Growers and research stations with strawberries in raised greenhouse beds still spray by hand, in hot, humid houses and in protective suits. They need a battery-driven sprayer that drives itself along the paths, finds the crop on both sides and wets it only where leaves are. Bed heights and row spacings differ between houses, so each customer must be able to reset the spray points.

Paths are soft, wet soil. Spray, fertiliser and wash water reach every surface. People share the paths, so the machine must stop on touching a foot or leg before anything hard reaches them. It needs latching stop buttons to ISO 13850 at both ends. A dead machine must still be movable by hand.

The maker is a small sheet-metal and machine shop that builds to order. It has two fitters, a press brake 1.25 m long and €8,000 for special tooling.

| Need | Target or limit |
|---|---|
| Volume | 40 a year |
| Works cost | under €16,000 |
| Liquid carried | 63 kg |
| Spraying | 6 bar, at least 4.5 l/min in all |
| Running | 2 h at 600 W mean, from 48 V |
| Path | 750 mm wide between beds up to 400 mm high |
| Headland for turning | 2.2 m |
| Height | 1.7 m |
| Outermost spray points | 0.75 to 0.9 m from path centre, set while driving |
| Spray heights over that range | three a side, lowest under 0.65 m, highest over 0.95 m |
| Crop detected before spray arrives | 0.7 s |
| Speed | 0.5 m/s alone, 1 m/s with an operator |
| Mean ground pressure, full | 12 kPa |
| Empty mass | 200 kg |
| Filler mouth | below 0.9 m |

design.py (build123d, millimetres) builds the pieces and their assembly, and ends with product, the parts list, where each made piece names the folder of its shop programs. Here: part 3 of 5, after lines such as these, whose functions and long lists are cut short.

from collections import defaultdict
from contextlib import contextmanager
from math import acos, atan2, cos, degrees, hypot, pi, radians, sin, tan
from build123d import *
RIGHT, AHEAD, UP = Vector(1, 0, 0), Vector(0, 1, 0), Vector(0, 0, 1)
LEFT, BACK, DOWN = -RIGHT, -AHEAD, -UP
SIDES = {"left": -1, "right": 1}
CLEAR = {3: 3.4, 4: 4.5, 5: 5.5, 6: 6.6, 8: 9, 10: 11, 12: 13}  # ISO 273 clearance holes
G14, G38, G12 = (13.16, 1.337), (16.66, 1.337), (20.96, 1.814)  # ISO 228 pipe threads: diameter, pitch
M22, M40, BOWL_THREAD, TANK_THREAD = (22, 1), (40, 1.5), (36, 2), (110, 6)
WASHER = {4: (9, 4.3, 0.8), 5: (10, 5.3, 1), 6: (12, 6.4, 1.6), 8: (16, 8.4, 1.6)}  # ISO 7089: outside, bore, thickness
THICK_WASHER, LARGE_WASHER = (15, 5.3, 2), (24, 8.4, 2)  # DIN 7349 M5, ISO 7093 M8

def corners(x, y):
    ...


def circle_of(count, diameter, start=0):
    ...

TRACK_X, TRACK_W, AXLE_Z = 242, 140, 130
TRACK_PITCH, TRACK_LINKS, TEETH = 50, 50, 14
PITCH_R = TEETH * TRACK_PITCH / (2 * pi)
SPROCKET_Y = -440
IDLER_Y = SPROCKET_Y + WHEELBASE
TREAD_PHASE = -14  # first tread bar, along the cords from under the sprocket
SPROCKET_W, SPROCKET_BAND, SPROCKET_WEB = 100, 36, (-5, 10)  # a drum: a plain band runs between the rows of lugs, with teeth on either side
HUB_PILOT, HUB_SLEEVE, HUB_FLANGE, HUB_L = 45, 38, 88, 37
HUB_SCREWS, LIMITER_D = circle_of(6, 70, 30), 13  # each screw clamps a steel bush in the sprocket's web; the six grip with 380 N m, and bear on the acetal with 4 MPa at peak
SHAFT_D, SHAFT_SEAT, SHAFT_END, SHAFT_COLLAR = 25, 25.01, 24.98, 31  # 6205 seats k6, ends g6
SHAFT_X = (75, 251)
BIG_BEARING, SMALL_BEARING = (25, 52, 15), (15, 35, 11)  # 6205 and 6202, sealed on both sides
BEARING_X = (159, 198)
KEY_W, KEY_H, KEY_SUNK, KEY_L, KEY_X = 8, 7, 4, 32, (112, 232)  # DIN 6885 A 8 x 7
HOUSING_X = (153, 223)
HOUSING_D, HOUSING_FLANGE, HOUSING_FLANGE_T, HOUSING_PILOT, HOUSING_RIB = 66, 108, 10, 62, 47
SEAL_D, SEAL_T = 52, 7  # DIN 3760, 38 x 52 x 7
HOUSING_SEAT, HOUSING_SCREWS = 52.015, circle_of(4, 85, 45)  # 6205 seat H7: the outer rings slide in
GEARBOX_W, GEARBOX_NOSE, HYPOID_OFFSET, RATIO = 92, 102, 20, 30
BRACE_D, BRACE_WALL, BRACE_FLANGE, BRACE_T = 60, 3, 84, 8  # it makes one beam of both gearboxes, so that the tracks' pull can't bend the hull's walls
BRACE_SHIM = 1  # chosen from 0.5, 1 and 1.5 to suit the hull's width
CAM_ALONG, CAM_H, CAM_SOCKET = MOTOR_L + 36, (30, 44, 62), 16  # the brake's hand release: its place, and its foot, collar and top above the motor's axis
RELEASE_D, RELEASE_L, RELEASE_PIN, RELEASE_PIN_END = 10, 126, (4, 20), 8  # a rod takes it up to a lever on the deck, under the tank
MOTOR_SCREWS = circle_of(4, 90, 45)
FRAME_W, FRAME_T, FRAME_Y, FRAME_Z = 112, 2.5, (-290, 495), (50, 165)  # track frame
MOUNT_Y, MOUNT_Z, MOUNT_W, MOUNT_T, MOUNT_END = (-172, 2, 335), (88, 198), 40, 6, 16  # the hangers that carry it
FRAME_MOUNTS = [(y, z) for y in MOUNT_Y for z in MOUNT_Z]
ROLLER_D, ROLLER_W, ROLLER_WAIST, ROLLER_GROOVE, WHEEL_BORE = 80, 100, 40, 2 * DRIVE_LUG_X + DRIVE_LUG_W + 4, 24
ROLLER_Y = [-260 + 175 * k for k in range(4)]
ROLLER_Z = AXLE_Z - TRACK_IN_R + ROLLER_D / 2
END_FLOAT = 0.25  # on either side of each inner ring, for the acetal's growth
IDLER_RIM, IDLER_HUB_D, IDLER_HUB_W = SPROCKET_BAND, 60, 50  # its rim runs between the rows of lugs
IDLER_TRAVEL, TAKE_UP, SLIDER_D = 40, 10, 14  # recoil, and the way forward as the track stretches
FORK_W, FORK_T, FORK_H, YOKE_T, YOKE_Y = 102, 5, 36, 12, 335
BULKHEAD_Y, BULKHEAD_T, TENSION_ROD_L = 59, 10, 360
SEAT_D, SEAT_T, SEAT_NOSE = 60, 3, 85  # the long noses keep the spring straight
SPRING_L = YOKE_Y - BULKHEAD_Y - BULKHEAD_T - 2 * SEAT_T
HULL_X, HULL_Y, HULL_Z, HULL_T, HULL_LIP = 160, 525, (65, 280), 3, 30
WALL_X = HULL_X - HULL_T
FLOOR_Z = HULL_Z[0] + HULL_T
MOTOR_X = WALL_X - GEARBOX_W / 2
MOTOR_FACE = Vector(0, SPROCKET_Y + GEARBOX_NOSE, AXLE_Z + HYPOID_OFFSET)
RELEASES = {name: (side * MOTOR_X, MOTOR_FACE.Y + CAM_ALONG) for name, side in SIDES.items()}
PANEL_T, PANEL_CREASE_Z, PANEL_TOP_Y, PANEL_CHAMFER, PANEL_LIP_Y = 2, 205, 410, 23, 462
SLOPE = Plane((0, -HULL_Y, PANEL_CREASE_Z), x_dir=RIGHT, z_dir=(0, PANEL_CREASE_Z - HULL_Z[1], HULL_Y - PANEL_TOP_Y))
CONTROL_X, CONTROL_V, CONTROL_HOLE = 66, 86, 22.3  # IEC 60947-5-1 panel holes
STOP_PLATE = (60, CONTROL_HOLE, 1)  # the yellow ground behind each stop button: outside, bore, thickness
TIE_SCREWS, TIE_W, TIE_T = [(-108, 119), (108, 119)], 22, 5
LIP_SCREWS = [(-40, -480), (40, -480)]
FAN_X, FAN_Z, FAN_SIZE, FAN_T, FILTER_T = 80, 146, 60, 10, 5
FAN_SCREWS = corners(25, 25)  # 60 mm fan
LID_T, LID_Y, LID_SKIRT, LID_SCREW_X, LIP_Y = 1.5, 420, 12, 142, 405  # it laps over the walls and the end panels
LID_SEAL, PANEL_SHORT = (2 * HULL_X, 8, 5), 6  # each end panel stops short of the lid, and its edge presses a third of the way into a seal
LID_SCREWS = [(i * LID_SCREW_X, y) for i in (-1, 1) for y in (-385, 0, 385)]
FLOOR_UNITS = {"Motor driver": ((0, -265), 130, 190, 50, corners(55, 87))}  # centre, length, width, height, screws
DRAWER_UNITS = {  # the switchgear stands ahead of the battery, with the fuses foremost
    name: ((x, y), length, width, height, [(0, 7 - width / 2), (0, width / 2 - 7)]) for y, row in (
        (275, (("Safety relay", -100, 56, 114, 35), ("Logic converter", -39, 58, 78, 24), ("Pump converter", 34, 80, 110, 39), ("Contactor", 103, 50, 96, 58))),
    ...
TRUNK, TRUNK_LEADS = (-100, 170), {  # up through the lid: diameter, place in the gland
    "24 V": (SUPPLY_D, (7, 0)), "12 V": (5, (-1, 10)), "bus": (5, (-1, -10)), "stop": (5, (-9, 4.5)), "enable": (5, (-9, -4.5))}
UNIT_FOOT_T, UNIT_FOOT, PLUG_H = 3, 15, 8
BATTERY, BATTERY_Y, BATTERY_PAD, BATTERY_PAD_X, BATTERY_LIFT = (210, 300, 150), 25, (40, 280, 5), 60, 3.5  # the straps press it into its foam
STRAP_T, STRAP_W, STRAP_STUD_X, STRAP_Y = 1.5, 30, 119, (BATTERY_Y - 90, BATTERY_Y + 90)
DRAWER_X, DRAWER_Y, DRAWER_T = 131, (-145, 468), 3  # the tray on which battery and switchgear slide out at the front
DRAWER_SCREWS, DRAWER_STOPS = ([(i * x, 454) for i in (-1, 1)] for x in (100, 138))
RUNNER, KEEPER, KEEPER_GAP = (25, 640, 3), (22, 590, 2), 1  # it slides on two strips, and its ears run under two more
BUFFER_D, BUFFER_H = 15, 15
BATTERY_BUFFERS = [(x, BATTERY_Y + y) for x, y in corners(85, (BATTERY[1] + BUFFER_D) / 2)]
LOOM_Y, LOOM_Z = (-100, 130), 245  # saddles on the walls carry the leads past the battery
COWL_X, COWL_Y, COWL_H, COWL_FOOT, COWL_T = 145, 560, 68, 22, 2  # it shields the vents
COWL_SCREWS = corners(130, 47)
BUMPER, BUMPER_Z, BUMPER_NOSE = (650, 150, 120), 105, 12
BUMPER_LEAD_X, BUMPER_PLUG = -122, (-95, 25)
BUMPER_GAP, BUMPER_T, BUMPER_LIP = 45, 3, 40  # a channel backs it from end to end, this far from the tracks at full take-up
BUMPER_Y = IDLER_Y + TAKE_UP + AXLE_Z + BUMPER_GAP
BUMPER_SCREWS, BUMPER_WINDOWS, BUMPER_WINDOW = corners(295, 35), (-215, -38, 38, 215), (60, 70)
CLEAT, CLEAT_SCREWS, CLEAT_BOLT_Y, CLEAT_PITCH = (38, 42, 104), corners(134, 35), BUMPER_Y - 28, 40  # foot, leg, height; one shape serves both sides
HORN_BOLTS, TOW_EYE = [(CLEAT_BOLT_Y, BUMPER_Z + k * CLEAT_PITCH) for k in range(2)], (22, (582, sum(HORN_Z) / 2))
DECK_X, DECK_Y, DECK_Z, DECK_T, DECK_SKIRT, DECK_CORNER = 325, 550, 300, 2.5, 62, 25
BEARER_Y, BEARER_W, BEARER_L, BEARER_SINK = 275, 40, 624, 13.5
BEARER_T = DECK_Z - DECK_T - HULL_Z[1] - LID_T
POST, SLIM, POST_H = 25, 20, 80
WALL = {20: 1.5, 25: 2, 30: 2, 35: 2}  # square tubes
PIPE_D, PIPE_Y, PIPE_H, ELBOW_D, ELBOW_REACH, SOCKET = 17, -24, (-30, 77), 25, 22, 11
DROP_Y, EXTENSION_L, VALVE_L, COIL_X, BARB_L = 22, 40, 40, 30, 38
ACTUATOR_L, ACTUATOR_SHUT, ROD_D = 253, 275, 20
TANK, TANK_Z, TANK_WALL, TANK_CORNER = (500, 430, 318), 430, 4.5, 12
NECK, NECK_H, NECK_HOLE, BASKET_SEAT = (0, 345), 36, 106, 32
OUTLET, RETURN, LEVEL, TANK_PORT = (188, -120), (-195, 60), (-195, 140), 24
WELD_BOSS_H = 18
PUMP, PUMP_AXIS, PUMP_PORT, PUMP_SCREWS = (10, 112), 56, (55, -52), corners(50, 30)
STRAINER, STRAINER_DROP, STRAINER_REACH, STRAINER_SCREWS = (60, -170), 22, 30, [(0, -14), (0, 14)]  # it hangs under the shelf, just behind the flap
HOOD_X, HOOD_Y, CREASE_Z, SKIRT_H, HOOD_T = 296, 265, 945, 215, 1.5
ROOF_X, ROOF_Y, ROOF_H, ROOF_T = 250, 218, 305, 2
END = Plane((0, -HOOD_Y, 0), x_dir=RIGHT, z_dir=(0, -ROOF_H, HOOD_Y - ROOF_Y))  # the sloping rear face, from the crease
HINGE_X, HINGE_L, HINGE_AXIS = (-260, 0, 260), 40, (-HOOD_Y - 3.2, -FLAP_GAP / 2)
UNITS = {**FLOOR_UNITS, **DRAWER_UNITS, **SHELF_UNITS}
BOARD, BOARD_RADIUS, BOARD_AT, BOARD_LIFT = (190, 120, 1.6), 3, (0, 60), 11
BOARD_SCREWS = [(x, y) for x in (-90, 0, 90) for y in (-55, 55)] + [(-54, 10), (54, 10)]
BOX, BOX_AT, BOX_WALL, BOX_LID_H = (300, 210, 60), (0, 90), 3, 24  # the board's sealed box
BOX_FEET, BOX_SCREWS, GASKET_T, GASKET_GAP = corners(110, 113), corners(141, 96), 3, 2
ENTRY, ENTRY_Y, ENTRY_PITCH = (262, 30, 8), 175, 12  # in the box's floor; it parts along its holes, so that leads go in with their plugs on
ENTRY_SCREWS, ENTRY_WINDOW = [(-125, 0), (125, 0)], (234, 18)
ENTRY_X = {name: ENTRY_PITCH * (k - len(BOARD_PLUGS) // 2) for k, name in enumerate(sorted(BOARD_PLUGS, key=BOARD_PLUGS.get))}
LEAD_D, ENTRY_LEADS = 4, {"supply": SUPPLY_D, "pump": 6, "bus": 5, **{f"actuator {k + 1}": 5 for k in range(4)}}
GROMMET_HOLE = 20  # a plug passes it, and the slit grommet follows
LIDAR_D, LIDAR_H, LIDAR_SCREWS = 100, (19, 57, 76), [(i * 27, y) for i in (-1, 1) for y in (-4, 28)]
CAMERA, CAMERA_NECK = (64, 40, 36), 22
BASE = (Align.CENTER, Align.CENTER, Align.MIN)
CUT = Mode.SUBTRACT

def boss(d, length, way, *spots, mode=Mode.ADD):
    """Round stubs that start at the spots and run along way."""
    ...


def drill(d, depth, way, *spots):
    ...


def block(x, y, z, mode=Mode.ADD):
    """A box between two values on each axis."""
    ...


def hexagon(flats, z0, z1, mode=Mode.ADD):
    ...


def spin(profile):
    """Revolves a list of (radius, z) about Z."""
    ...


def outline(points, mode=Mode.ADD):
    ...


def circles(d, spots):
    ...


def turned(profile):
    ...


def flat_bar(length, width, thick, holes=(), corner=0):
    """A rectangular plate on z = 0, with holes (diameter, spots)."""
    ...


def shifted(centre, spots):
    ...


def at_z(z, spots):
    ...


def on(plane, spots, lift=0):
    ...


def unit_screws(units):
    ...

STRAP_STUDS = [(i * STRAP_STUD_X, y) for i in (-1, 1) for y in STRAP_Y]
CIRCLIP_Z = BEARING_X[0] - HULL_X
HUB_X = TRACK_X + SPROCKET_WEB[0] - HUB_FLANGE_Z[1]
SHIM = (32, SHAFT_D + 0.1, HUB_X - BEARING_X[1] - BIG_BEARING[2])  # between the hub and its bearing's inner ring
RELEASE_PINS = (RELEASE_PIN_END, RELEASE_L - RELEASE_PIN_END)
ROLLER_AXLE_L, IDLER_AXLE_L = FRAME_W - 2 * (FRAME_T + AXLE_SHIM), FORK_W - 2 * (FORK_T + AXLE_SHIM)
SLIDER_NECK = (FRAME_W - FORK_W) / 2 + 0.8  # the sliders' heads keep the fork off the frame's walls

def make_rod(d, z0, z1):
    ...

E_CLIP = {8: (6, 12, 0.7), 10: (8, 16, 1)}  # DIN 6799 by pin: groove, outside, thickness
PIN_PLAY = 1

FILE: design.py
def make_actuator_rod():
    tail = 34 - ACTUATOR_SHUT
    with BuildPart() as rod:
        spin([(0, 10), (ROD_D / 2 - 1, 10), (ROD_D / 2, 9), (ROD_D / 2, tail + 25), (12.5, tail + 25), (12.5, tail), (6, tail), (6, -30), (0, -30)])
        drill(8.1, ROD_D, AHEAD, (0, -ROD_D / 2, 0))
    return rod.part


# ================================================================ bought: electrics
def socket_grid(pitch, *rows):
    return {name: ((i - (len(row) - 1) / 2) * pitch[0], (j - (len(rows) - 1) / 2) * pitch[1]) for j, row in enumerate(rows) for i, name in enumerate(row)}


PLUGS = {  # keyed, sealed sockets on each unit's top
    "Motor driver": {"left power": (-45, -5), "left brake": (-45, 35), "left encoder": (-45, 62), "right power": (45, -5), "right brake": (45, 35), "right encoder": (45, 62),
                     "plus": (18, 45), "minus": (-18, 45), "torque off": (-15, -20), "bus": (15, -20), "speed limit": (15, -48)},
    "Contactor": socket_grid((26, 22), ("branch", "out"), ("mirror", "bridge"), ("in", "coil")),
    "Precharger": socket_grid((0, 20), ("command",), ("bridge",), ("coil",)),
    "Safety relay": socket_grid((18, 21), ("rear stop", "enable", "start"), ("torque off", "front stop", "back-off"), ("supply", "mirror", "speed limit"), ("bumper", "contactor")),
    "Fuse holder": socket_grid((0, 40), ("out",), ("in",)),
    "Branch fuse holder": socket_grid((0, 40), ("out",), ("in",)),
    "Charge fuse holder": socket_grid((0, 40), ("out",), ("in",)),
    "Minus bar": socket_grid((0, 22), ("driver",), ("converter",), ("battery",)),
    "Fuse box": socket_grid((30, 22), ("computer", "in"), ("left fan", "right fan"), ("relay",)),
    "Pump converter": socket_grid((44, 44), ("out",), ("minus", "plus")),
    "Logic converter": socket_grid((30, 24), ("in", "enable"), ("out",)),
    "Computer": {"supply": (-70, 45), "drive bus": (-45, 45), "board bus": (-20, 45), "inertial": (-70, 0), "radio": (70, 0), "lidar": (70, 45), "camera": (25, 45)},
    "Inertial unit": {"data": (0, 0)},
    "Radio receiver": {"data": (0, -10), "aerial": (0, 12), "enable": (17, 1)},
}
BATTERY_PLUGS = {"plus": 54, "minus": -15, "aux": -42, "charge": -68}
BATTERY_PLUG_Z = 100


def make_unit(name):
    """A cased unit on a footplate."""
    _, length, width, height, screws = UNITS[name]
    with BuildPart() as unit:
        with BuildSketch():
            RectangleRounded(length, width, 4)
            circles(CLEAR[4], screws)
        extrude(amount=UNIT_FOOT_T)
        with BuildSketch():
            RectangleRounded(length, width - 2 * UNIT_FOOT, 5)
        extrude(amount=height)
        boss(20 if name == "Pump converter" else 12, PLUG_H, UP, *at_z(height, PLUGS[name].values()))
    return unit.part


def box_tub(height):
    """One half of the board's box, open at the top, with a post in each corner."""
    with BuildSketch() as plan:
        RectangleRounded(BOX[0], BOX[1], 9)
    extrude(plan.sketch, amount=height)
    with BuildSketch(Plane.XY.offset(BOX_WALL)) as room:
        box_room()
    extrude(room.sketch, amount=height, mode=CUT)


def box_room():
    RectangleRounded(BOX[0] - 2 * BOX_WALL, BOX[1] - 2 * BOX_WALL, 6)
    with Locations(*BOX_SCREWS):
        RectangleRounded(16, 16, 6, mode=CUT)


BOX_BOSSES, BOX_ENTRY = shifted((0, BOARD_AT[1] - BOX_AT[1]), BOARD_SCREWS), (0, ENTRY_Y - BOX_AT[1])


def make_control_box():
    with BuildPart() as box:
        box_tub(BOX[2])
        boss(8, GASKET_GAP, UP, *at_z(BOX[2], BOX_SCREWS))
        boss(8, BOARD_LIFT, UP, *BOX_BOSSES)
        with BuildSketch():
            with Locations(*[(x, y - 2 * y / abs(y)) for x, y in BOX_FEET]):
                RectangleRounded(18, 18, 4)
        extrude(amount=UNIT_FOOT_T)
        with BuildSketch():
            with Locations(BOX_ENTRY):
                RectangleRounded(*ENTRY_WINDOW, 4)
        extrude(amount=BOX_WALL, mode=CUT)
        drill(CLEAR[4], BOX_WALL, UP, *BOX_FEET, *shifted(BOX_ENTRY, ENTRY_SCREWS))
        drill(3, 8, DOWN, *at_z(BOARD_LIFT, BOX_BOSSES))
        drill(4, 14, DOWN, *at_z(BOX[2] + GASKET_GAP, BOX_SCREWS))
    return box.part


def make_box_lid():
    with BuildPart() as lid:
        box_tub(BOX_LID_H)
        drill(CLEAR[4], BOX_LID_H, UP, *BOX_SCREWS)
    return lid.part


def make_box_gasket():
    with BuildSketch() as room:
        box_room()
    with BuildPart() as gasket:
        with BuildSketch():
            RectangleRounded(BOX[0], BOX[1], 9)
            add(room.sketch, mode=CUT)
            circles(8.2, BOX_SCREWS)
        extrude(amount=GASKET_T)
    return gasket.part


def make_bumper():
    with BuildPart() as bumper:
        Box(*BUMPER, align=(Align.CENTER, Align.MIN, Align.CENTER))
        fillet(bumper.edges().filter_by(Axis.X).group_by(Axis.Y)[-1], BUMPER_NOSE)
        fillet(bumper.edges().filter_by(Axis.X).group_by(Axis.Y)[0], 4)
        drill(6, 12, AHEAD, *[(x, 0, z) for x, z in BUMPER_SCREWS + CLEAT_SCREWS])
        boss(12, PLUG_H, BACK, (BUMPER_PLUG[0], 0, BUMPER_PLUG[1]))
    return bumper.part


def make_battery():
    with BuildPart() as battery:
        Box(*BATTERY, align=BASE)
        fillet(battery.edges().filter_by(Axis.Y), 4)
        boss(16, PLUG_H, AHEAD, *[(x, BATTERY[1] / 2, BATTERY_PLUG_Z) for x in BATTERY_PLUGS.values()])
    return battery.part


def make_buffer():
    return turned([(2, 0), (BUFFER_D / 2, 0), (BUFFER_D / 2, BUFFER_H), (0, BUFFER_H), (0, 10), (2, 10)])


def make_fan():
    with BuildPart() as fan:
        with BuildSketch():
            RectangleRounded(FAN_SIZE, FAN_SIZE, 4)
            Circle(FAN_SIZE / 2 - 1.5, mode=CUT)
            circles(CLEAR[4], FAN_SCREWS)
        extrude(amount=FAN_T)
        boss(24, FAN_T - 1, DOWN, (0, 0, FAN_T))
        with Locations((0, 0, FAN_T - 1)), PolarLocations(FAN_SIZE / 4, 4, 45):
            Box(FAN_SIZE / 2, 2.5, 2)
        with Locations((0, 0, 4)), PolarLocations(19, 7):
            Box(17, 10, 1, rotation=(30, 0, 0))
    return fan.part


def make_fan_filter():
    with BuildSketch() as mesh:
        with GridLocations(6, 6, 9, 9):
            Rectangle(5, 5)
        Circle(FAN_SIZE / 2 - 1.5, mode=Mode.INTERSECT)
    with BuildPart() as cassette:
        with BuildSketch():
            RectangleRounded(FAN_SIZE, FAN_SIZE, 4)
            add(mesh.sketch, mode=CUT)
            circles(CLEAR[4], FAN_SCREWS)
        extrude(amount=FILTER_T)
    return cassette.part


CONTROL_DEPTH = 34


def control(head):
    """A 22 mm panel device: its barrel points to -Z."""
    spin([(0, -CONTROL_DEPTH), (9, -CONTROL_DEPTH), (9, -14), (11, -14), (11, 0), *head])


def make_stop_button():
    with BuildPart() as button:
        control([(13.5, 0), (13.5, 3), (9, 3), (9, 8), (12.5, 8), (12.5, 13), (9, 16), (0, 17)])
    return button.part


def make_key_switch():
    with BuildPart() as switch:
        control([(12.5, 0), (12.5, 1.5), (11, 3), (0, 3)])
        block((-4, 4), (-0.8, 0.8), (-3, 3), CUT)
    return switch.part


def make_charge_socket():
    with BuildPart() as socket:
        control([(10.5, 0), (10.5, 13), (8, 13), (8, 3), (6.5, 3), (6.5, 11), (0, 11)])
        Box(27, 27, 2.5, align=BASE)
        drill(2.5, 10, DOWN, *at_z(11, circle_of(3, 7)))
    return socket.part


def make_socket_cap():
    with BuildPart() as cap:
        spin([(0, 0), (12.5, 0), (12.5, 11), (9, 11), (9, 2), (0, 2)])
        block((-1.5, 1.5), (11, 36.5), (0, 1.5))
    return cap.part


def make_gland():
    with BuildPart() as gland:
        spin([(0, -10), (M40[0] / 2, -10), (M40[0] / 2, 0), (21, 0), (21, 20), (18, 25), (0, 25)])
        hexagon(44, 0, 5)
        for d, spot in TRUNK_LEADS.values():
            drill(d, 35, DOWN, (*spot, 25))
    return gland.part


def make_entry_plate():
    return flat_bar(*ENTRY, [(CLEAR[4], ENTRY_SCREWS), *((ENTRY_LEADS.get(name, LEAD_D), [(x, 0)]) for name, x in ENTRY_X.items())], corner=8)


def make_grommet(bore=5, sheet=ROOF_T):
    r = GROMMET_HOLE / 2
    return turned([(bore / 2, -sheet - 2), (r - 0.5, -sheet - 2), (r + 1, -sheet), (r, -sheet), (r, 0), (r + 2, 0), (r + 2, 1.5), (bore / 2, 3)])


def hinge_half(leaf, spans):
    with BuildSketch(Plane.YZ) as section:
        outline(leaf)
    extrude(section.sketch, amount=HINGE_L / 2, both=True)
    drill(6.5, HINGE_L, RIGHT, (-HINGE_L / 2, 0, 0))
    for x0, x1 in spans:
        with BuildSketch(Plane.YZ.offset(x0)) as knuckle:
            outline(leaf)
            Circle(3)
        extrude(knuckle.sketch, amount=x1 - x0)


def make_hinge_fixed():
    root = Vector(-HOOD_Y - HINGE_AXIS[0], -HINGE_AXIS[1])
    up, out = Vector(END.y_dir.Y, END.y_dir.Z), Vector(END.z_dir.Y, END.z_dir.Z)
    with BuildPart() as hinge:
        hinge_half([root, root + up * 9, root + up * 9 + out * 1.5, root + out * 1.5], [(-HINGE_L / 2, -8), (8, HINGE_L / 2)])
        boss(2.5, HINGE_L, RIGHT, (-HINGE_L / 2, 0, 0))
    return hinge.part


def make_hinge_leaf():
    y, z = -HOOD_Y - HINGE_AXIS[0], HINGE_AXIS[1]
    with BuildPart() as hinge:
        hinge_half([(y, z), (y - 1.5, z), (y - 1.5, z - 10), (y, z - 10)], [(-7.9, 7.9)])
        drill(2.6, HINGE_L, RIGHT, (-HINGE_L / 2, 0, 0))
    return hinge.part


LIDAR_PLUG = Vector(0, -LIDAR_D / 2 - 10, 9)


def make_lidar_base():
    with BuildPart() as base:
        boss(LIDAR_D + 2, LIDAR_H[0], UP, (0, 0, 0))
        boss(12, 14, AHEAD, LIDAR_PLUG)
        drill(4, 10, UP, *LIDAR_SCREWS)
    return base.part


def make_lidar_window():
    return make_rod(LIDAR_D, LIDAR_H[0], LIDAR_H[1])


def make_lidar_cap():
    r, (_, low, top) = LIDAR_D / 2, LIDAR_H
    return turned([(0, low), (r, low), (r, top - 2), (r - 2, top), (3, top), (3, top - 10), (0, top - 10)])


CAMERA_PLUG, AERIAL_PLUG = (Vector(-22, CAMERA[1] / 2, CAMERA_NECK + z) for z in (10, 24))


def make_camera():
    with BuildPart() as camera:
        with Locations((0, 0, CAMERA_NECK)):
            Box(*CAMERA, align=BASE)
        fillet(camera.edges().filter_by(Axis.Y), 7)
        Box(26, 20, CAMERA_NECK, align=BASE)
        boss(5, 3, DOWN, *at_z(CAMERA_NECK, corners(CAMERA[0] / 2 - 10, CAMERA[1] / 2 - 6)))  # the heads of its cover's screws
        boss(6, 8, DOWN, (0, 0, 0))
    return camera.part


def make_camera_lens():
    with BuildPart() as lens:
        with BuildSketch():
            Circle(12)
            Rectangle(44, 8, rotation=12)
        extrude(amount=3)
        boss(14, 6, UP, (0, 0, 0))
    return lens.part


def make_dome_sensor():
    return turned([(0, -14), (6, -14), (12, -16), (16, -24), (19.5, -36), (18, -39), (0, -39)])


DOME_PLUG, CANOPY_PLUG = Vector(12, 0, -8), Vector(-24, 0, -19)


def make_dome_stem():
    with BuildPart() as stem:
        spin([(0, -14), (6.5, -14), (6.5, 0), (2.5, 0), (2.5, -12), (0, -12)])
        boss(7, DOME_PLUG.X - 4, LEFT, DOME_PLUG)
    return stem.part


def make_canopy_sensor():
    with BuildPart() as sensor:
        with BuildSketch():
            RectangleRounded(32, 32, 4)
        extrude(amount=-38)
        boss(8, 12, UP, (0, 0, 0))
        boss(9, PLUG_H, RIGHT, CANOPY_PLUG)
        drill(22, 2, UP, (0, 0, -38))
    return sensor.part


# ================================================================ bought: plumbing
BORE, HOSE_D, SUCTION_D, FERRULE_D = 8, 13, 19, 15.5


def make_barb(thread, tail, union=False):
    """Its thread points to -Z. A union's nipple stays in the port, and its nut and tail come off with the hose."""
    d, r = thread[0], tail / 2
    ribs = [point for z in range(16, BARB_L - 4, 6) for point in ((r - 0.4, z), (r + 0.5, z))]
    with BuildPart() as barb:
        spin([(0, -SOCKET + 1), (d / 2, -SOCKET + 1), (d / 2, 0), (r + 2, 0), (r + 2, 12), (r - 0.4, 12), *ribs, (r - 0.4, BARB_L), (0, BARB_L)])
        for z0, z1 in ((0, 4), (5, 12)) if union else ((0, 6),):
            hexagon(round(d + 3), z0, z1)
        if not union:  # the crimped ferrule, with its three grooves
            skin = [point for z in (16, 22, 28) for point in ((FERRULE_D / 2, z), (FERRULE_D / 2 - 0.6, z + 1), (FERRULE_D / 2, z + 2))]
            spin([(r, 10), (FERRULE_D / 2, 10), *skin, (FERRULE_D / 2, BARB_L - 4), (HOSE_D / 2, BARB_L - 4), (HOSE_D / 2, 12), (r, 12)])
        drill(tail - 2.5, BARB_L + SOCKET, DOWN, (0, 0, BARB_L))
    return barb.part


def make_elbow():
    """Its sockets open toward +X and -Z."""
    with BuildPart() as elbow:
        Sphere(ELBOW_D / 2 - 1, rotation=(0, 45, 90))
        for way in (RIGHT, DOWN):
            boss(ELBOW_D - 3, ELBOW_REACH, way, (0, 0, 0))
            boss(ELBOW_D, 6, way, way * (ELBOW_REACH - 6))
        for way in (RIGHT, DOWN):
            drill(BORE + 2, ELBOW_REACH + 4, way, way * -4)
            drill(G38[0], SOCKET, way, way * (ELBOW_REACH - SOCKET))
    return elbow.part


PIPE_L = PIPE_H[1] - PIPE_H[0] - 2 * (ELBOW_REACH - SOCKET + 1)
NIPPLE_L = DROP_Y - PIPE_Y - 2 * (ELBOW_REACH - SOCKET + 1)


def make_pipe():
    r, end = G38[0] / 2, SOCKET
    return turned([(5, 0), (r, 0), (r, end), (PIPE_D / 2, end + 1), (PIPE_D / 2, PIPE_L - end - 1), (r, PIPE_L - end), (r, PIPE_L), (5, PIPE_L)])


def make_extension():
    with BuildPart() as extension:
        hexagon(18, 12 - EXTENSION_L, 0)
        spin([(0, 12 - EXTENSION_L), *((r, z - EXTENSION_L) for r, z in ((9.5, 12), (9.5, 9), (8, 9), (8, 4), (9.5, 4), (9.5, 0))), (0, -EXTENSION_L)])
        boss(G38[0], SOCKET - 1, UP, (0, 0, 0))
        boss(G14[0], SOCKET - 1, DOWN, (0, 0, -EXTENSION_L))
        drill(BORE, EXTENSION_L + 2 * SOCKET, DOWN, (0, 0, SOCKET))
    return extension.part


VALVE_STEM = (12, 44), (-5, 5), (-VALVE_L / 2 - 5, -VALVE_L / 2 + 5)


def make_valve():
    with BuildPart() as valve:
        hexagon(18, -VALVE_L, 0)
        boss(22, 22, RIGHT, (-10, 0, -VALVE_L / 2))
        block(*VALVE_STEM)
        drill(2.5, VALVE_L, DOWN, (0, 0, 0))
        drill(G14[0], SOCKET, DOWN, (0, 0, 0))
        drill(G14[0], SOCKET, UP, (0, 0, -VALVE_L))
    return valve.part


COIL_PLUG = Vector(COIL_X + 8, 0, -VALVE_L / 2 + 18 + PLUG_H)

def make_valve_coil():
    with BuildPart() as coil:
        block((12, 2 * COIL_X - 12), (-14, 14), (-VALVE_L / 2 - 18, -VALVE_L / 2 + 18))
        fillet(coil.edges().filter_by(Axis.X), 3)
        boss(20, 31, AHEAD, (COIL_X, -15.5, -VALVE_L / 2))
        boss(12, 5, RIGHT, (2 * COIL_X - 12, 0, -VALVE_L / 2))
        boss(9, PLUG_H, DOWN, COIL_PLUG)
        block(*VALVE_STEM, CUT)
    return coil.part


NOZZLE_BODY_L, ANTI_DRIP_L = 13, 30


def nozzle_body(length):
    spin([(3, SOCKET - 1), (G14[0] / 2, SOCKET - 1), (G14[0] / 2, 0), (8, 0), (8, -length), (G38[0] / 2, -length), (G38[0] / 2, -length - 9), (3, -length - 9)])


def make_nozzle_body():
    with BuildPart() as body:
        nozzle_body(NOZZLE_BODY_L)
    return body.part


def make_anti_drip_body():
    with BuildPart() as body:
        nozzle_body(ANTI_DRIP_L)
        boss(22, 22, RIGHT, (4, 0, -15))
        boss(14, 34, RIGHT, (4, 0, -15))
    return body.part


NOZZLE_L = 21


def make_nozzle():
    with BuildPart() as nozzle:
        spin([(G38[0] / 2, 0), (12, 0), (12, -13), (7, -15), (5, -NOZZLE_L), (0.6, -NOZZLE_L), (0.6, -NOZZLE_L + 2), (3, -15), (3, -10), (G38[0] / 2, -10)])
        with Locations((0, 0, -7)), PolarLocations(13, 2):
            Box(6, 5, 10)
    return nozzle.part


def make_weld_boss():
    r = G12[0] / 2
    return turned([(8, -TANK_WALL), (TANK_PORT / 2, -TANK_WALL), (TANK_PORT / 2, 0), (22, 0), (22, 4), (16, 4), (16, WELD_BOSS_H), (r, WELD_BOSS_H), (r, 5), (8, 5)])


def make_filler_neck():
    r, pilot = TANK_THREAD[0] / 2, NECK_HOLE / 2
    return turned([(r - 7, -TANK_WALL), (pilot, -TANK_WALL), (pilot, 0), (r + 8, 0), (r + 8, 4), (r, 6), (r, NECK_H), (r - 4, NECK_H), (r - 4, BASKET_SEAT), (r - 7, BASKET_SEAT)])


def make_filler_basket():
    r = TANK_THREAD[0] / 2
    with BuildPart() as basket:
        spin([(0, -80), (r - 14, -80), (r - 8, 0), (r - 4.5, 0), (r - 4.5, 3), (r - 9.5, 3), (r - 15.5, -78.5), (0, -78.5)])
        drill(14, 1.5, UP, *at_z(-80, [(0, 0), *circle_of(8, 50)]))
    return basket.part


def make_tank_cap():
    r = TANK_THREAD[0] / 2
    with BuildPart() as cap:
        spin([(2, 0), (r, 0), (r, -22), (r + 6, -22), (r + 6, 3), (r + 3, 6), (2, 6)])
        with Locations((0, 0, -9)), PolarLocations(r + 6.5, 12):
            Box(4, 8, 22)
    return cap.part


TAP_DROP, TAP_REACH = 28, 28


def make_tank_tap():
    """Its ball stands open to the pump, at the rear; a quarter turn shuts it, and another opens the drain, ahead."""
    with BuildPart() as cock:
        boss(G12[0], 12, UP, (0, 0, 0))
        boss(30, TAP_DROP + 15, DOWN, (0, 0, 0))
        boss(26, 2 * TAP_REACH, BACK, (0, TAP_REACH, -TAP_DROP))
        boss(10, 22, RIGHT, (0, 0, -TAP_DROP))
        block((20, 24), (-6, 36), (-TAP_DROP - 6, 6 - TAP_DROP))
        drill(12, TAP_DROP + 17, DOWN, (0, 0, 12))
        drill(11, TAP_REACH, BACK, (0, 0, -TAP_DROP))
        for way in (AHEAD, BACK):
            drill(G38[0], SOCKET, -way, way * TAP_REACH + DOWN * TAP_DROP)
    return cock.part


DIP_HEAD, DIP_END = 16, 25 - WELD_BOSS_H - TANK[2]


def make_dip_tube():
    """It takes the return down to the floor, and its jet stirs the tank."""
    with BuildPart() as dip:
        spin([(0, DIP_END), (7, DIP_END), (7, -12), (G12[0] / 2, -12), (G12[0] / 2, 0), (0, 0)])
        hexagon(24, 0, DIP_HEAD)
        drill(9, DIP_HEAD - DIP_END - 3, DOWN, (0, 0, DIP_HEAD))
        drill(G14[0], SOCKET, DOWN, (0, 0, DIP_HEAD))
        drill(4, 7, RIGHT, (0, 0, DIP_END + 7))
    return dip.part


LEVEL_H, PRESSURE_H, RELIEF_Z, RELIEF_REACH = 30, 52, 24, 20


def make_level_sensor():
    with BuildPart() as sensor:
        spin([(0, -TANK[2] + 10), (4, -TANK[2] + 10), (4, -12), (G12[0] / 2, -12), (G12[0] / 2, 0), (11, 0), (11, LEVEL_H), (0, LEVEL_H)])
        hexagon(27, 0, 8)
    return sensor.part


def make_pressure_sensor():
    with BuildPart() as sensor:
        spin([(0, 1 - SOCKET), (G14[0] / 2, 1 - SOCKET), (G14[0] / 2, 0), (10, 0), (10, PRESSURE_H - 12), (6, PRESSURE_H - 12), (6, PRESSURE_H), (0, PRESSURE_H)])
        hexagon(22, 0, 8)
    return sensor.part


def make_relief_valve():
    with BuildPart() as valve:
        spin([(0, 1 - SOCKET), (G14[0] / 2, 1 - SOCKET), (G14[0] / 2, 0), (11, 0), (11, 52), (4, 52), (4, 58), (14, 58), (14, 70), (0, 70)])
        boss(20, RELIEF_REACH, LEFT, (0, 0, RELIEF_Z))
        drill(6, RELIEF_Z + SOCKET + 2, UP, (0, 0, -SOCKET))
        drill(6, RELIEF_REACH, LEFT, (0, 0, RELIEF_Z))
        drill(G14[0], SOCKET, RIGHT, (-RELIEF_REACH, 0, RELIEF_Z))
    return valve.part


def make_plug():
    with BuildPart() as plug:
        hexagon(17, 0, 5)
        boss(G14[0], SOCKET - 1, DOWN, (0, 0, 0))
    return plug.part


PUMP_FOOT, PUMP_PLUG = 14, Vector(0, 0, PUMP_AXIS + 38 + PLUG_H)


def make_pump():
    x, y = PUMP_PORT
    with BuildPart() as pump:
        boss(18, PUMP_FOOT - 4, UP, *PUMP_SCREWS)
        with BuildSketch(Plane.XY.offset(PUMP_FOOT - 4)):
            RectangleRounded(118, 80, 9)
        extrude(amount=4)
        block((-20, 20), (-20, 40), (PUMP_FOOT, PUMP_AXIS))
        boss(76, 112, AHEAD, (0, -20, PUMP_AXIS))
        boss(88, 55, BACK, (0, -20, PUMP_AXIS))
        block((-20, 20), (-98, -75), (PUMP_AXIS - 18, PUMP_AXIS + 18))
        boss(26, 2 * x, RIGHT, (-x, y, PUMP_AXIS))
        boss(12, PLUG_H + 2, DOWN, PUMP_PLUG)
        drill(CLEAR[5], PUMP_FOOT, UP, *PUMP_SCREWS)
        drill(10, 2 * x, RIGHT, (-x, y, PUMP_AXIS))
        for i in (-1, 1):
            drill(G38[0], SOCKET, LEFT * i, (i * x, y, PUMP_AXIS))
    return pump.part


STRAINER_H, BOWL_H = 40, 60


def make_strainer():
    """The head, hanging from z = 0: in from +X and down into the bowl, up through the middle and out toward +Y."""
    r, port = BOWL_THREAD[0] / 2, DOWN * STRAINER_DROP
    with BuildPart() as head:
        boss(44, STRAINER_H, DOWN, (0, 0, 0))
        boss(2 * r, 10, DOWN, DOWN * STRAINER_H)
        for way in (RIGHT, AHEAD):
            boss(24, STRAINER_REACH, way, port)
        for way, start in ((RIGHT, 8), (AHEAD, 0)):
            drill(10, STRAINER_REACH, way, port + way * start)
            drill(G38[0], SOCKET, -way, port + way * STRAINER_REACH)
        drill(10, STRAINER_H, DOWN, port + UP * 5)
        drill(8, STRAINER_H, DOWN, port + RIGHT * 12)
        drill(4, 10, DOWN, *STRAINER_SCREWS)
    return head.part


def make_strainer_bowl():
    r = BOWL_THREAD[0] / 2
    return turned([(0, -BOWL_H), (r, -BOWL_H), (22, -12), (22, 0), (r, 0), (r, -12), (r - 3, 3 - BOWL_H), (0, 3 - BOWL_H)])


# ================================================================ the build, in the order of assembly
# Screws without a lock nut go in with medium thread lock, the flap's thumb screws apart; pipe threads go in with sealant.
places, bodies = defaultdict(list), defaultdict(list, chassis=[])
order, joins, joints, stops, loops, couples, drives, springs, cables, tools, flows = ([] for _ in range(11))
benches = [order]


def facing(at, z, x=None):
    return Plane(origin=Vector(at), z_dir=z, x_dir=x).location


def lying(at, x, y):
    return facing(at, x.cross(y), x)


def lay(piece, place, body="chassis"):
    places[piece].append(place)
    bodies[body].append(f"{piece}-{len(places[piece])}")
    return bodies[body][-1]


def step(names, way, travel=0):
    """way: where the copies come from; or several moves from their place outward; or how they are fitted in place."""
    how = {"in_place": way} if isinstance(way, str) else {"path": way} if isinstance(way, list) else {"from": way, "travel": travel}
    benches[-1].append({"put": list(names), **(how if benches[-1] else {})})
    return names


def put_all(piece, spots, way=UP, travel=100, body="chassis"):
    return step([lay(piece, place, body) for place in spots], way, travel)


def put(piece, place, way=UP, travel=100, body="chassis"):
    return put_all(piece, [place], way, travel, body)[0]


@contextmanager
def group(name, way, travel=0):
    """What is built aside, and then fitted as one."""
    benches.append([])
    yield
    steps = benches.pop()
    order.append({"group": name, "steps": steps})
    step(["@" + name], way, travel)


def join(kind, piece, *others):
    joins.extend([piece, other, kind] for other in others)


def fasten(piece, spots, out, body="chassis", travel=60, approach=()):
    """Screws, nuts or washers that bear on the spots and come from out, after the approach's moves if they start in a corner."""
    return put_all(piece, [facing(spot, out) for spot in spots], [out * travel, *approach] if approach else out, travel, body)


def press_in(piece, sheet, spots, out, approach=()):
    join("press", sheet, *fasten(piece, spots, out, travel=12, approach=approach))


def washers(size, spots, out, body="chassis", piece=None):
    """Lays washers on the spots, and gives the spots on their backs."""
    fasten(piece or f"Washer M{size}", spots, out, body)
    return [Vector(spot) + out * (THICK_WASHER if piece else WASHER[size])[2] for spot in spots]


def bolt(screw, nut, spots, out, grip, body="chassis", approach=(), spacer=None):
    """A screw and its nut; spacer: the one that goes into a slim tube from the nut's side."""
    screws = fasten(screw, spots, out, body)
    if spacer:
        fasten(spacer, [Vector(spot) - out * (grip - SLIM) for spot in spots], -out, body, 40, approach)
    fasten(nut, [Vector(spot) - out * grip for spot in spots], -out, body, 20, approach)
    return screws


def bolt_on_washers(size, length, spots, out, grip, body, nut_washer=None):
    screws = fasten(f"Button screw M{size}x{length}", washers(size, spots, out, body), out, body)
    fasten(f"Lock nut M{size}", washers(size, [spot - out * grip for spot in spots], -out, body, nut_washer), -out, body, 20)
    return screws


def pin(piece, d, centre, grip, out, body="chassis", slot=UP):
    put(piece, facing(centre + out * grip / 2, out), out, grip + 15, body)
    put(f"E-clip {E_CLIP[d][0]}", facing(centre - out * (grip / 2 + PIN_PLAY + 0.02), -out, -slot), slot, 14, body)


def hinge(name, parent, at, axis, limits=None, **more):
    joints.append({"name": name, "type": "hinge", "on": parent, "moves": name, "at": at, "axis": axis, **({"range": limits} if limits else {}), **more})


def fit_bearing(size, at, out, inner_body, outer_body, travel=110):
    return step([lay(f"Inner ring {size}", facing(at, out), inner_body), lay(f"Outer ring {size}", facing(at, out), outer_body)], out, travel)


def mount_units(units, z):
    for name, (centre, *_, screws) in units.items():
        put(name, Pos(*centre, z), UP, 260)
        fasten("Button screw M4x10", at_z(z + UNIT_FOOT_T, shifted(centre, screws)), UP, travel=260)


def stand_units(units, z, travel):
    """Units that stand on studs."""
    for name, (centre, *_) in units.items():
        put(name, Pos(*centre, z), UP, travel)
    fasten("Lock nut M4", at_z(z + UNIT_FOOT_T, unit_screws(units)), UP, travel=travel)


HALF_TURN = Rot(Z=180)
ENDS = (Location(), HALF_TURN)
DRAWER_Z = FLOOR_Z + RUNNER[2]
DRAWER_TOP = DRAWER_Z + DRAWER_T
SPACED = SLIM + WALL[SLIM]  # one wall of a slim tube, and the spacer that bears on it
LID_Z = HULL_Z[1] + LID_T


def turned_round(end, vectors):
    return [(end * Pos(v)).position for v in vectors]


def build_hull():
    hull = put("Hull", Location())
    for end in ENDS:  # MIG fillet welds
        join("weld", hull, put("Hull tie", end * SLOPE.location * Pos(0, TIE_SCREWS[0][1], -PANEL_T - TIE_T), turned_round(end, [SLOPE.z_dir])[0]))
    for side in SIDES.values():
        join("weld", hull, put("Tray keeper", Pos(side * (WALL_X - KEEPER[0] / 2), DRAWER_Y[0] + KEEPER[1] / 2, DRAWER_TOP + KEEPER_GAP), AHEAD, 700))
        join("weld", hull, *put_all("Frame boss", [facing((side * HULL_X, y, z), RIGHT * side) for y, z in FRAME_MOUNTS], RIGHT * side, 40))
        lip = [(x, y) for x, y in LID_SCREWS + corners(LID_SCREW_X, BEARER_Y) if x * side > 0]
        press_in("Clinch nut M6", hull, at_z(HULL_Z[1] - HULL_T, lip), DOWN, [LEFT * side * 40, UP * 60])
    press_in("Clinch nut M5", hull, at_z(FLOOR_Z, corners(*LIP_SCREWS[1])), UP)
    press_in("Clinch nut M6", hull, at_z(HULL_Z[0], DRAWER_SCREWS + DRAWER_STOPS), DOWN)
    join("press", hull, *put_all("Stud M4x12", [Pos(*spot, HULL_Z[0]) for spot in unit_screws(FLOOR_UNITS)], DOWN, 30))
    join("glue", hull, *put_all("Tray runner", [Pos(x, DRAWER_Y[0] + RUNNER[1] / 2, FLOOR_Z) for x, _ in DRAWER_SCREWS], [UP * 10, AHEAD * 700]))
    for side in SIDES.values():
        join("glue", hull, *put_all("Cable saddle", [facing((side * WALL_X, y, LOOM_Z), RIGHT * side, UP) for y in LOOM_Y], [LEFT * side * 40, UP * 80]))


TOOTH_WAY = DOWN.rotate(Axis.X, -degrees((TREAD_PHASE + TRACK_PITCH / 2) / PITCH_R))
RELEASE_Z = MOTOR_FACE.Z + CAM_H[2] - CAM_SOCKET
wheels, rods = [], {}


def pin_release(name, hub, height):
    """A spring pin through a brake's release rod and the hub that sits on it."""
    inward = LEFT * SIDES[name]
    cross_pin = put("Spring pin", facing(Vector(*RELEASES[name], RELEASE_Z + height) - inward * RELEASE_PIN[1] / 2, inward), inward, 25, f"{name} brake release")
    join("press", cross_pin, rods[name], hub)


def build_drive(name, side):
    out, track, rotor, release = RIGHT * side, f"{name} track", f"{name} rotor", f"{name} brake release"
    axis = lambda x: Vector(side * x, SPROCKET_Y, AXLE_Z)
    on_axis = lambda x: facing(axis(x), out, TOOTH_WAY)
    key = lambda x: put("Key 8x7x32", facing(axis(x) + TOOTH_WAY * (SHAFT_D / 2 - KEY_SUNK), TOOTH_WAY, out), TOOTH_WAY, 8, track)
    face = MOTOR_FACE + out * MOTOR_X
    motor = facing(face, AHEAD, LEFT)
    with group(f"{name} gearmotor", BACK, 420):
        _, output, pinion = step([lay("Gearbox", Pos(axis(MOTOR_X))), lay("Gearbox output", facing(axis(MOTOR_X), RIGHT, TOOTH_WAY), track), lay("Gearbox pinion", motor, rotor)], UP)
        *windings, brake, _, cam = step([lay("Motor stator", motor), lay("Motor rotor", motor, rotor), lay("Motor brake", motor), lay("Motor encoder", motor),
                                         lay("Brake cam", Pos(*RELEASES[name], face.Z), release)], AHEAD, 60)
        fasten("Cap screw M6x20", [face + Vector(x, 8, z) for x, z in MOTOR_SCREWS], AHEAD, travel=200)
    with group(f"{name} cartridge", out, 120):
        with group(f"{name} shaft", UP):
            shaft = put("Drive shaft", on_axis(SHAFT_X[0]), body=track)
            inboard = fit_bearing(6205, axis(BEARING_X[0] + BIG_BEARING[2]), -out, track, "chassis")
            outboard = fit_bearing(6205, axis(BEARING_X[1]), out, track, "chassis")
            put("Shim ring", on_axis(HUB_X - SHIM[2]), out, 50, track)
            join("press", shaft, *map(key, KEY_X))
        housing = put("Bearing housing", on_axis(HULL_X) * Rot(Z=side * TOOTH_WAY.get_angle(DOWN)), out, 110)
        join("press", shaft, inboard[0], outboard[0])
        join("snap", housing, put("Circlip 52", on_axis(HULL_X + CIRCLIP_Z - 2.1), "opened"))  # pliers draw it shut, and it springs out into its groove
        join("press", housing, put("Shaft seal", on_axis(HOUSING_X[1] - SEAL_T), out, 50))
    fasten("Cap screw M8x25", [axis(HULL_X + HOUSING_FLANGE_T) + Vector(0, y, z) for y, z in HOUSING_SCREWS], out, travel=100)
    hub = put("Sprocket hub", on_axis(HUB_X), out, 50, track)
    on_web = lambda face: [(on_axis(TRACK_X + SPROCKET_WEB[face]) * Pos(spot)).position for spot in HUB_SCREWS]
    with group(f"{name} sprocket", out, 100):
        sprocket = put("Sprocket", on_axis(TRACK_X), body=track)
        join("press", sprocket, *fasten("Compression limiter", on_web(0), out, track))
    fasten("Large washer M8", on_web(1), out, track)
    fasten("Cap screw M8x25", [spot + out * LARGE_WASHER[2] for spot in on_web(1)], out, track)
    put("End washer", on_axis(HUB_X + HUB_L), out, 30, track)
    fasten("Cap screw M10x25", [axis(HUB_X + HUB_L + 3)], out, track)
    rods[name] = put("Release rod", Pos(*RELEASES[name], RELEASE_Z), UP, 100, release)
    pin_release(name, cam, RELEASE_PINS[0])
    hinge(release, "chassis", Vector(*RELEASES[name], RELEASE_Z), DOWN * side, [0, 90], holds_by=[cam, brake])
    hinge(track, "chassis", axis(TRACK_X), LEFT)
    hinge(rotor, "chassis", face, AHEAD)
    couples.append({"follows": rotor, "drive": track, "ratio": RATIO, "between": [pinion, output], "unit": True})
    drives.append({"joint": track, "by": windings, "rated": 85, "peak": 170, "speed": 600, "brake": True})  # 3.18 N m x 30 x 0.9; 100 rpm; the gearbox's 130 N m is for constant running, the peak for seconds
    wheels.append([track, sprocket])  # the sprocket is clear of the floor, and the track that it drives runs on it
    return sprocket


def brace_gearboxes():
    inner = WALL_X - GEARBOX_W
    at = lambda x: facing((x, SPROCKET_Y, AXLE_Z), RIGHT, AHEAD)
    seats = {-1: BRACE_T - inner, 1: inner - BRACE_SHIM - BRACE_T}
    with group("brace", BACK, 150):
        brace = put("Gearbox brace", at(seats[-1]))
        join("weld", brace, put("Brace flange", at(-inner), LEFT), put("Brace flange", at(seats[1]), RIGHT))
    put("Brace shim", at(inner - BRACE_SHIM), BACK, 150)
    for side, x in seats.items():
        way, spots = LEFT * side, [Vector(x, SPROCKET_Y + y, AXLE_Z + z) for y, z in HOUSING_SCREWS]
        for piece, lift in (("Washer M8", 0), ("Hex bolt M8x20", WASHER[8][2])):
            for spot in spots:
                fasten(piece, [spot + way * lift], way, travel=40, approach=[Vector(0, 0, spot.Z - AXLE_Z) / 3, BACK * 150])


def build_wheel(name, piece, width, length, centre, carrier, way):
    """A wheel with its two bearings and its axle; a weak retaining compound keeps the spacers on."""
    with group(name, way, 260):
        wheel = put(piece, facing(centre, RIGHT), body=name)
        shaft = put(f"{piece} axle", facing(centre, RIGHT), RIGHT, length + 10, carrier)
        for out in (LEFT, RIGHT):
            _, outer = fit_bearing(6202, centre + out * (width / 2 - SMALL_BEARING[2]), out, carrier, name, 50)
            join("press", wheel, outer)
            join("glue", shaft, put(f"{piece} spacer", facing(centre + out * (width / 2 + END_FLOAT), out), out, 30, carrier))
    put_all("Axle shim", [facing(centre + out * length / 2, out, out.cross(way)) for out in (LEFT, RIGHT)], way, 130, carrier)
    hinge(name, carrier, centre, LEFT)
    return wheel


def build_track_unit(name, side, sprocket):
    out, slide = RIGHT * side, f"{name} idler slide"
    at = lambda x, y, z=AXLE_Z: Vector(side * TRACK_X + x, y, z)
    spring_y = BULKHEAD_Y + BULKHEAD_T + SEAT_T
    with group(f"{name} track frame", out, 160):
        frame = put(f"{name.capitalize()} track frame", Pos(side * TRACK_X, 0, 0))
        bulkhead = put("Bulkhead", lying(at(0, BULKHEAD_Y + BULKHEAD_T), RIGHT, UP), DOWN, 130)
        join("weld", frame, bulkhead, *put_all("Frame hanger", [facing(at(-side * FRAME_W / 2, y, sum(MOUNT_Z) / 2), -out, AHEAD) for y in MOUNT_Y], -out, 30))
        with group(f"{name} fork", AHEAD, 530):
            yoke = put("Idler yoke", lying(at(0, YOKE_Y + YOKE_T), RIGHT, UP), body=slide)
            for i in (-1, 1):
                join("weld", yoke, put("Fork arm", lying(at(i * (FORK_W - FORK_T) / 2, IDLER_Y), AHEAD, UP), RIGHT * i, 30, slide))
            put("Tension rod", facing(at(0, YOKE_Y + YOKE_T), AHEAD), BACK, 30, slide)
            put("Spring seat", facing(at(0, YOKE_Y), BACK), BACK, TENSION_ROD_L, slide)
            put("Nut M12", facing(at(0, YOKE_Y - SEAT_NOSE), BACK), BACK, TENSION_ROD_L, slide)
            spring = put("Track spring", facing(at(0, spring_y), AHEAD), BACK, TENSION_ROD_L)
            put("Spring seat", facing(at(0, spring_y - SEAT_T), AHEAD), BACK, 200)
        nuts = [put("Nut M12", facing(at(0, BULKHEAD_Y - 10.8 * k), BACK), [BACK * 95, DOWN * 130], body=slide) for k in range(2)]
        riders = {f"{name} idler": build_wheel(f"{name} idler", "Idler", IDLER_HUB_W, IDLER_AXLE_L, at(0, IDLER_Y), slide, AHEAD)}
        for i in (-1, 1):
            slider = put("Slider", facing(at(i * FORK_W / 2, IDLER_Y), RIGHT * i), RIGHT * i, 30, slide)
            fasten("Button screw M8x25", [at(i * (FORK_W / 2 + SLIDER_NECK + 2), IDLER_Y)], RIGHT * i, slide)
        for k, y in enumerate(ROLLER_Y):
            riders[f"{name} roller {k + 1}"] = build_wheel(f"{name} roller {k + 1}", "Roller", ROLLER_W, ROLLER_AXLE_L, at(0, y, ROLLER_Z), "chassis", DOWN)
        for i in (-1, 1):
            fasten("Button screw M8x20", washers(8, [at(i * FRAME_W / 2, y, ROLLER_Z) for y in ROLLER_Y], RIGHT * i), RIGHT * i)
    fasten("Cap screw M10x25", [at(side * (FRAME_T * (z < FRAME_Z[1]) - FRAME_W / 2), y, z) for y, z in FRAME_MOUNTS], out, travel=150)
    track = put("Track", Pos(at(0, SPROCKET_Y)), "wound")  # an endless track: it is levered on while the nuts hold the idler drawn back
    joints.append({"name": slide, "type": "slide", "on": "chassis", "moves": slide, "at": at(0, IDLER_Y), "axis": AHEAD, "range": [-IDLER_TRAVEL, 0]})
    stops.extend([{"joint": slide, "at": 0, "between": [nuts[0], bulkhead]}, {"joint": slide, "at": -IDLER_TRAVEL, "between": [slider, frame]}])
    springs.append({"copy": spring, "from": ["chassis", at(0, spring_y)], "to": [slide, at(0, spring_y + SPRING_L)]})
    couples.extend({"follows": joint, "drive": f"{name} track", "between": [wheel, sprocket], "belt": track} for joint, wheel in riders.items())


CONTROLS = {"Charge socket": -CONTROL_X, "Stop button": 0, "Key switch": CONTROL_X}
CONTROL_LIFT = {"Stop button": STOP_PLATE[2]}  # it stands on its plate


def screw_panel(end):
    out = turned_round(end, [SLOPE.z_dir])[0]
    fasten("Hex bolt M5x12", washers(5, turned_round(end, on(SLOPE, TIE_SCREWS)), out), out)  # a spanner reaches these under the deck
    fasten("Button screw M5x10", turned_round(end, at_z(HULL_Z[0] - PANEL_T, LIP_SCREWS)), DOWN, travel=30)


def fill_hull():
    """The electrics go in, and all leads are plugged, while the hull is open above.
    Later the driver is reached from the rear; the switchgear is unplugged from the front, and the tray then slides out as far as its stops."""
    stand_units(FLOOR_UNITS, FLOOR_Z, 260)
    with group("rear panel", BACK, 150):
        rear = put("Rear panel", Location())
        for piece, y in (("Fan filter", 0), ("Fan", FILTER_T)):
            put_all(piece, [facing((i * FAN_X, PANEL_T + y - HULL_Y, FAN_Z), AHEAD, RIGHT) for i in (-1, 1)], AHEAD, 150)
        bolt("Button screw M4x25", "Lock nut M4", [Vector(i * FAN_X + x, -HULL_Y, FAN_Z + z) for i in (-1, 1) for x, z in FAN_SCREWS], BACK, PANEL_T + FILTER_T + FAN_T)
        join("glue", rear, put("Stop plate", SLOPE.location * Pos(CONTROLS["Stop button"], CONTROL_V), SLOPE.z_dir, 60))
        for piece, x in CONTROLS.items():
            cap = [lay("Socket cap", SLOPE.location * Pos(x, CONTROL_V - 50))] if piece == "Charge socket" else []
            step([lay(piece, SLOPE.location * Pos(x, CONTROL_V, CONTROL_LIFT.get(piece, 0))), *cap], SLOPE.z_dir, 60)
        fasten("Panel nut M22", on(SLOPE, [(x, CONTROL_V) for x in CONTROLS.values()], -PANEL_T), -SLOPE.z_dir, travel=45)
    screw_panel(ENDS[0])
    with group("battery", AHEAD, 720):
        tray = put("Battery tray", Pos(0, 0, DRAWER_Z))
        for piece, spots in (("Stud M6x16", STRAP_STUDS), ("Stud M4x12", unit_screws(DRAWER_UNITS) + BATTERY_BUFFERS)):
            join("press", tray, *put_all(piece, [Pos(*spot, DRAWER_Z) for spot in spots], DOWN, 30))
        join("glue", tray, *put_all("Battery pad", [Pos(i * BATTERY_PAD_X, BATTERY_Y, DRAWER_TOP) for i in (-1, 1)]))
        stand_units(DRAWER_UNITS, DRAWER_TOP, 100)
        fasten("Battery buffer", at_z(DRAWER_TOP, BATTERY_BUFFERS), UP)
        put("Battery", Pos(0, BATTERY_Y, DRAWER_TOP + BATTERY_LIFT))
        put_all("Battery strap", [Pos(0, y, DRAWER_TOP) for y in STRAP_Y], UP, 200)
        fasten("Lock nut M6", at_z(DRAWER_TOP + STRAP_T, STRAP_STUDS), UP, travel=200)
    fasten("Cap screw M6x12", at_z(FLOOR_Z, DRAWER_STOPS), UP, travel=260)  # the tray's ears meet their heads
    fasten("Hex bolt M6x16", washers(6, at_z(DRAWER_TOP, DRAWER_SCREWS), UP), UP, travel=260)


def close_hull():
    with group("lid", UP, 100):
        lid = put("Hull lid", Pos(0, 0, HULL_Z[1]))
        join("glue", lid, *put_all("Lid seal", [Pos(0, j * (LID_Y - LID_SEAL[1] / 2), HULL_Z[1] - LID_SEAL[2]) for j in (-1, 1)], DOWN))
        put("Cable gland M40", Pos(*TRUNK, LID_Z), UP, 30)
        fasten("Gland nut M40", [(*TRUNK, HULL_Z[1])], DOWN)
        join("snap", lid, *put_all("Rod grommet", [Pos(*spot, LID_Z) for spot in RELEASES.values()], UP, 20))
    fasten("Button screw M6x12", at_z(LID_Z, LID_SCREWS), UP)
    with group("front panel", AHEAD, 150):
        front = put("Front panel", HALF_TURN)
        join("snap", front, put("Grommet", facing((BUMPER_LEAD_X, HULL_Y, FAN_Z), AHEAD), AHEAD, 20))
        cowl = put("Front cowl", Pos(0, 0, FAN_Z), AHEAD, 50)
        join("snap", cowl, put("Grommet", facing((BUMPER_LEAD_X, COWL_Y, FAN_Z), AHEAD), AHEAD, 20))
        bolt("Button screw M5x12", "Lock nut M5", [Vector(x, HULL_Y + COWL_T, FAN_Z + z) for x, z in COWL_SCREWS], AHEAD, COWL_T + PANEL_T)
    screw_panel(HALF_TURN)
    put_all("Deck bearer", [Pos(0, j * BEARER_Y, LID_Z) for j in (-1, 1)])
    fasten("Countersunk screw M6x25", at_z(LID_Z + BEARER_T - 0.03, corners(LID_SCREW_X, BEARER_Y)), UP)
    deck = put("Deck", Pos(0, 0, DECK_Z))
    join("glue", deck, put("Cable saddle", facing((*DRAIN_CLIP, DECK_Z), DOWN, RIGHT)))
    for name, spot in RELEASES.items():  # turned outward, the levers free both tracks without power, and about 250 N push or tow the full robot
        pin_release(name, put("Release lever", Pos(*spot, RELEASE_Z + RELEASE_PINS[1]), UP, 30, f"{name} brake release"), RELEASE_PINS[1])


def fit_bumper():
    back = lambda spots, lift=0: [Vector(x, BUMPER_Y - lift, BUMPER_Z + z) for x, z in spots]
    with group("bumper", AHEAD, 100):
        put("Bumper beam", Pos(0, BUMPER_Y, BUMPER_Z))
        put("Bumper", Pos(0, BUMPER_Y + BUMPER_T, BUMPER_Z), AHEAD, 50)
        fasten("Button screw M6x12", back(BUMPER_SCREWS), BACK)
        put_all("Bumper cleat", [lying((side * WALL_X, BUMPER_Y, BUMPER_Z), RIGHT * side, AHEAD) for side in SIDES.values()], BACK, 30)
        fasten("Hex bolt M6x16", washers(6, back(CLEAT_SCREWS, BUMPER_T), BACK), BACK)
    for side in SIDES.values():
        out, spots = RIGHT * side, [Vector(side * HULL_X, y, z) for y, z in HORN_BOLTS]
        fasten("Button screw M8x20", spots, out)
        fasten("Lock nut M8", washers(8, [spot - out * (HULL_T + BUMPER_T) for spot in spots], -out), -out, travel=20)


DRAIN_CLIP = (165, 450)  # the drain hose is stowed in it; drawn out, it reaches over the deck's side
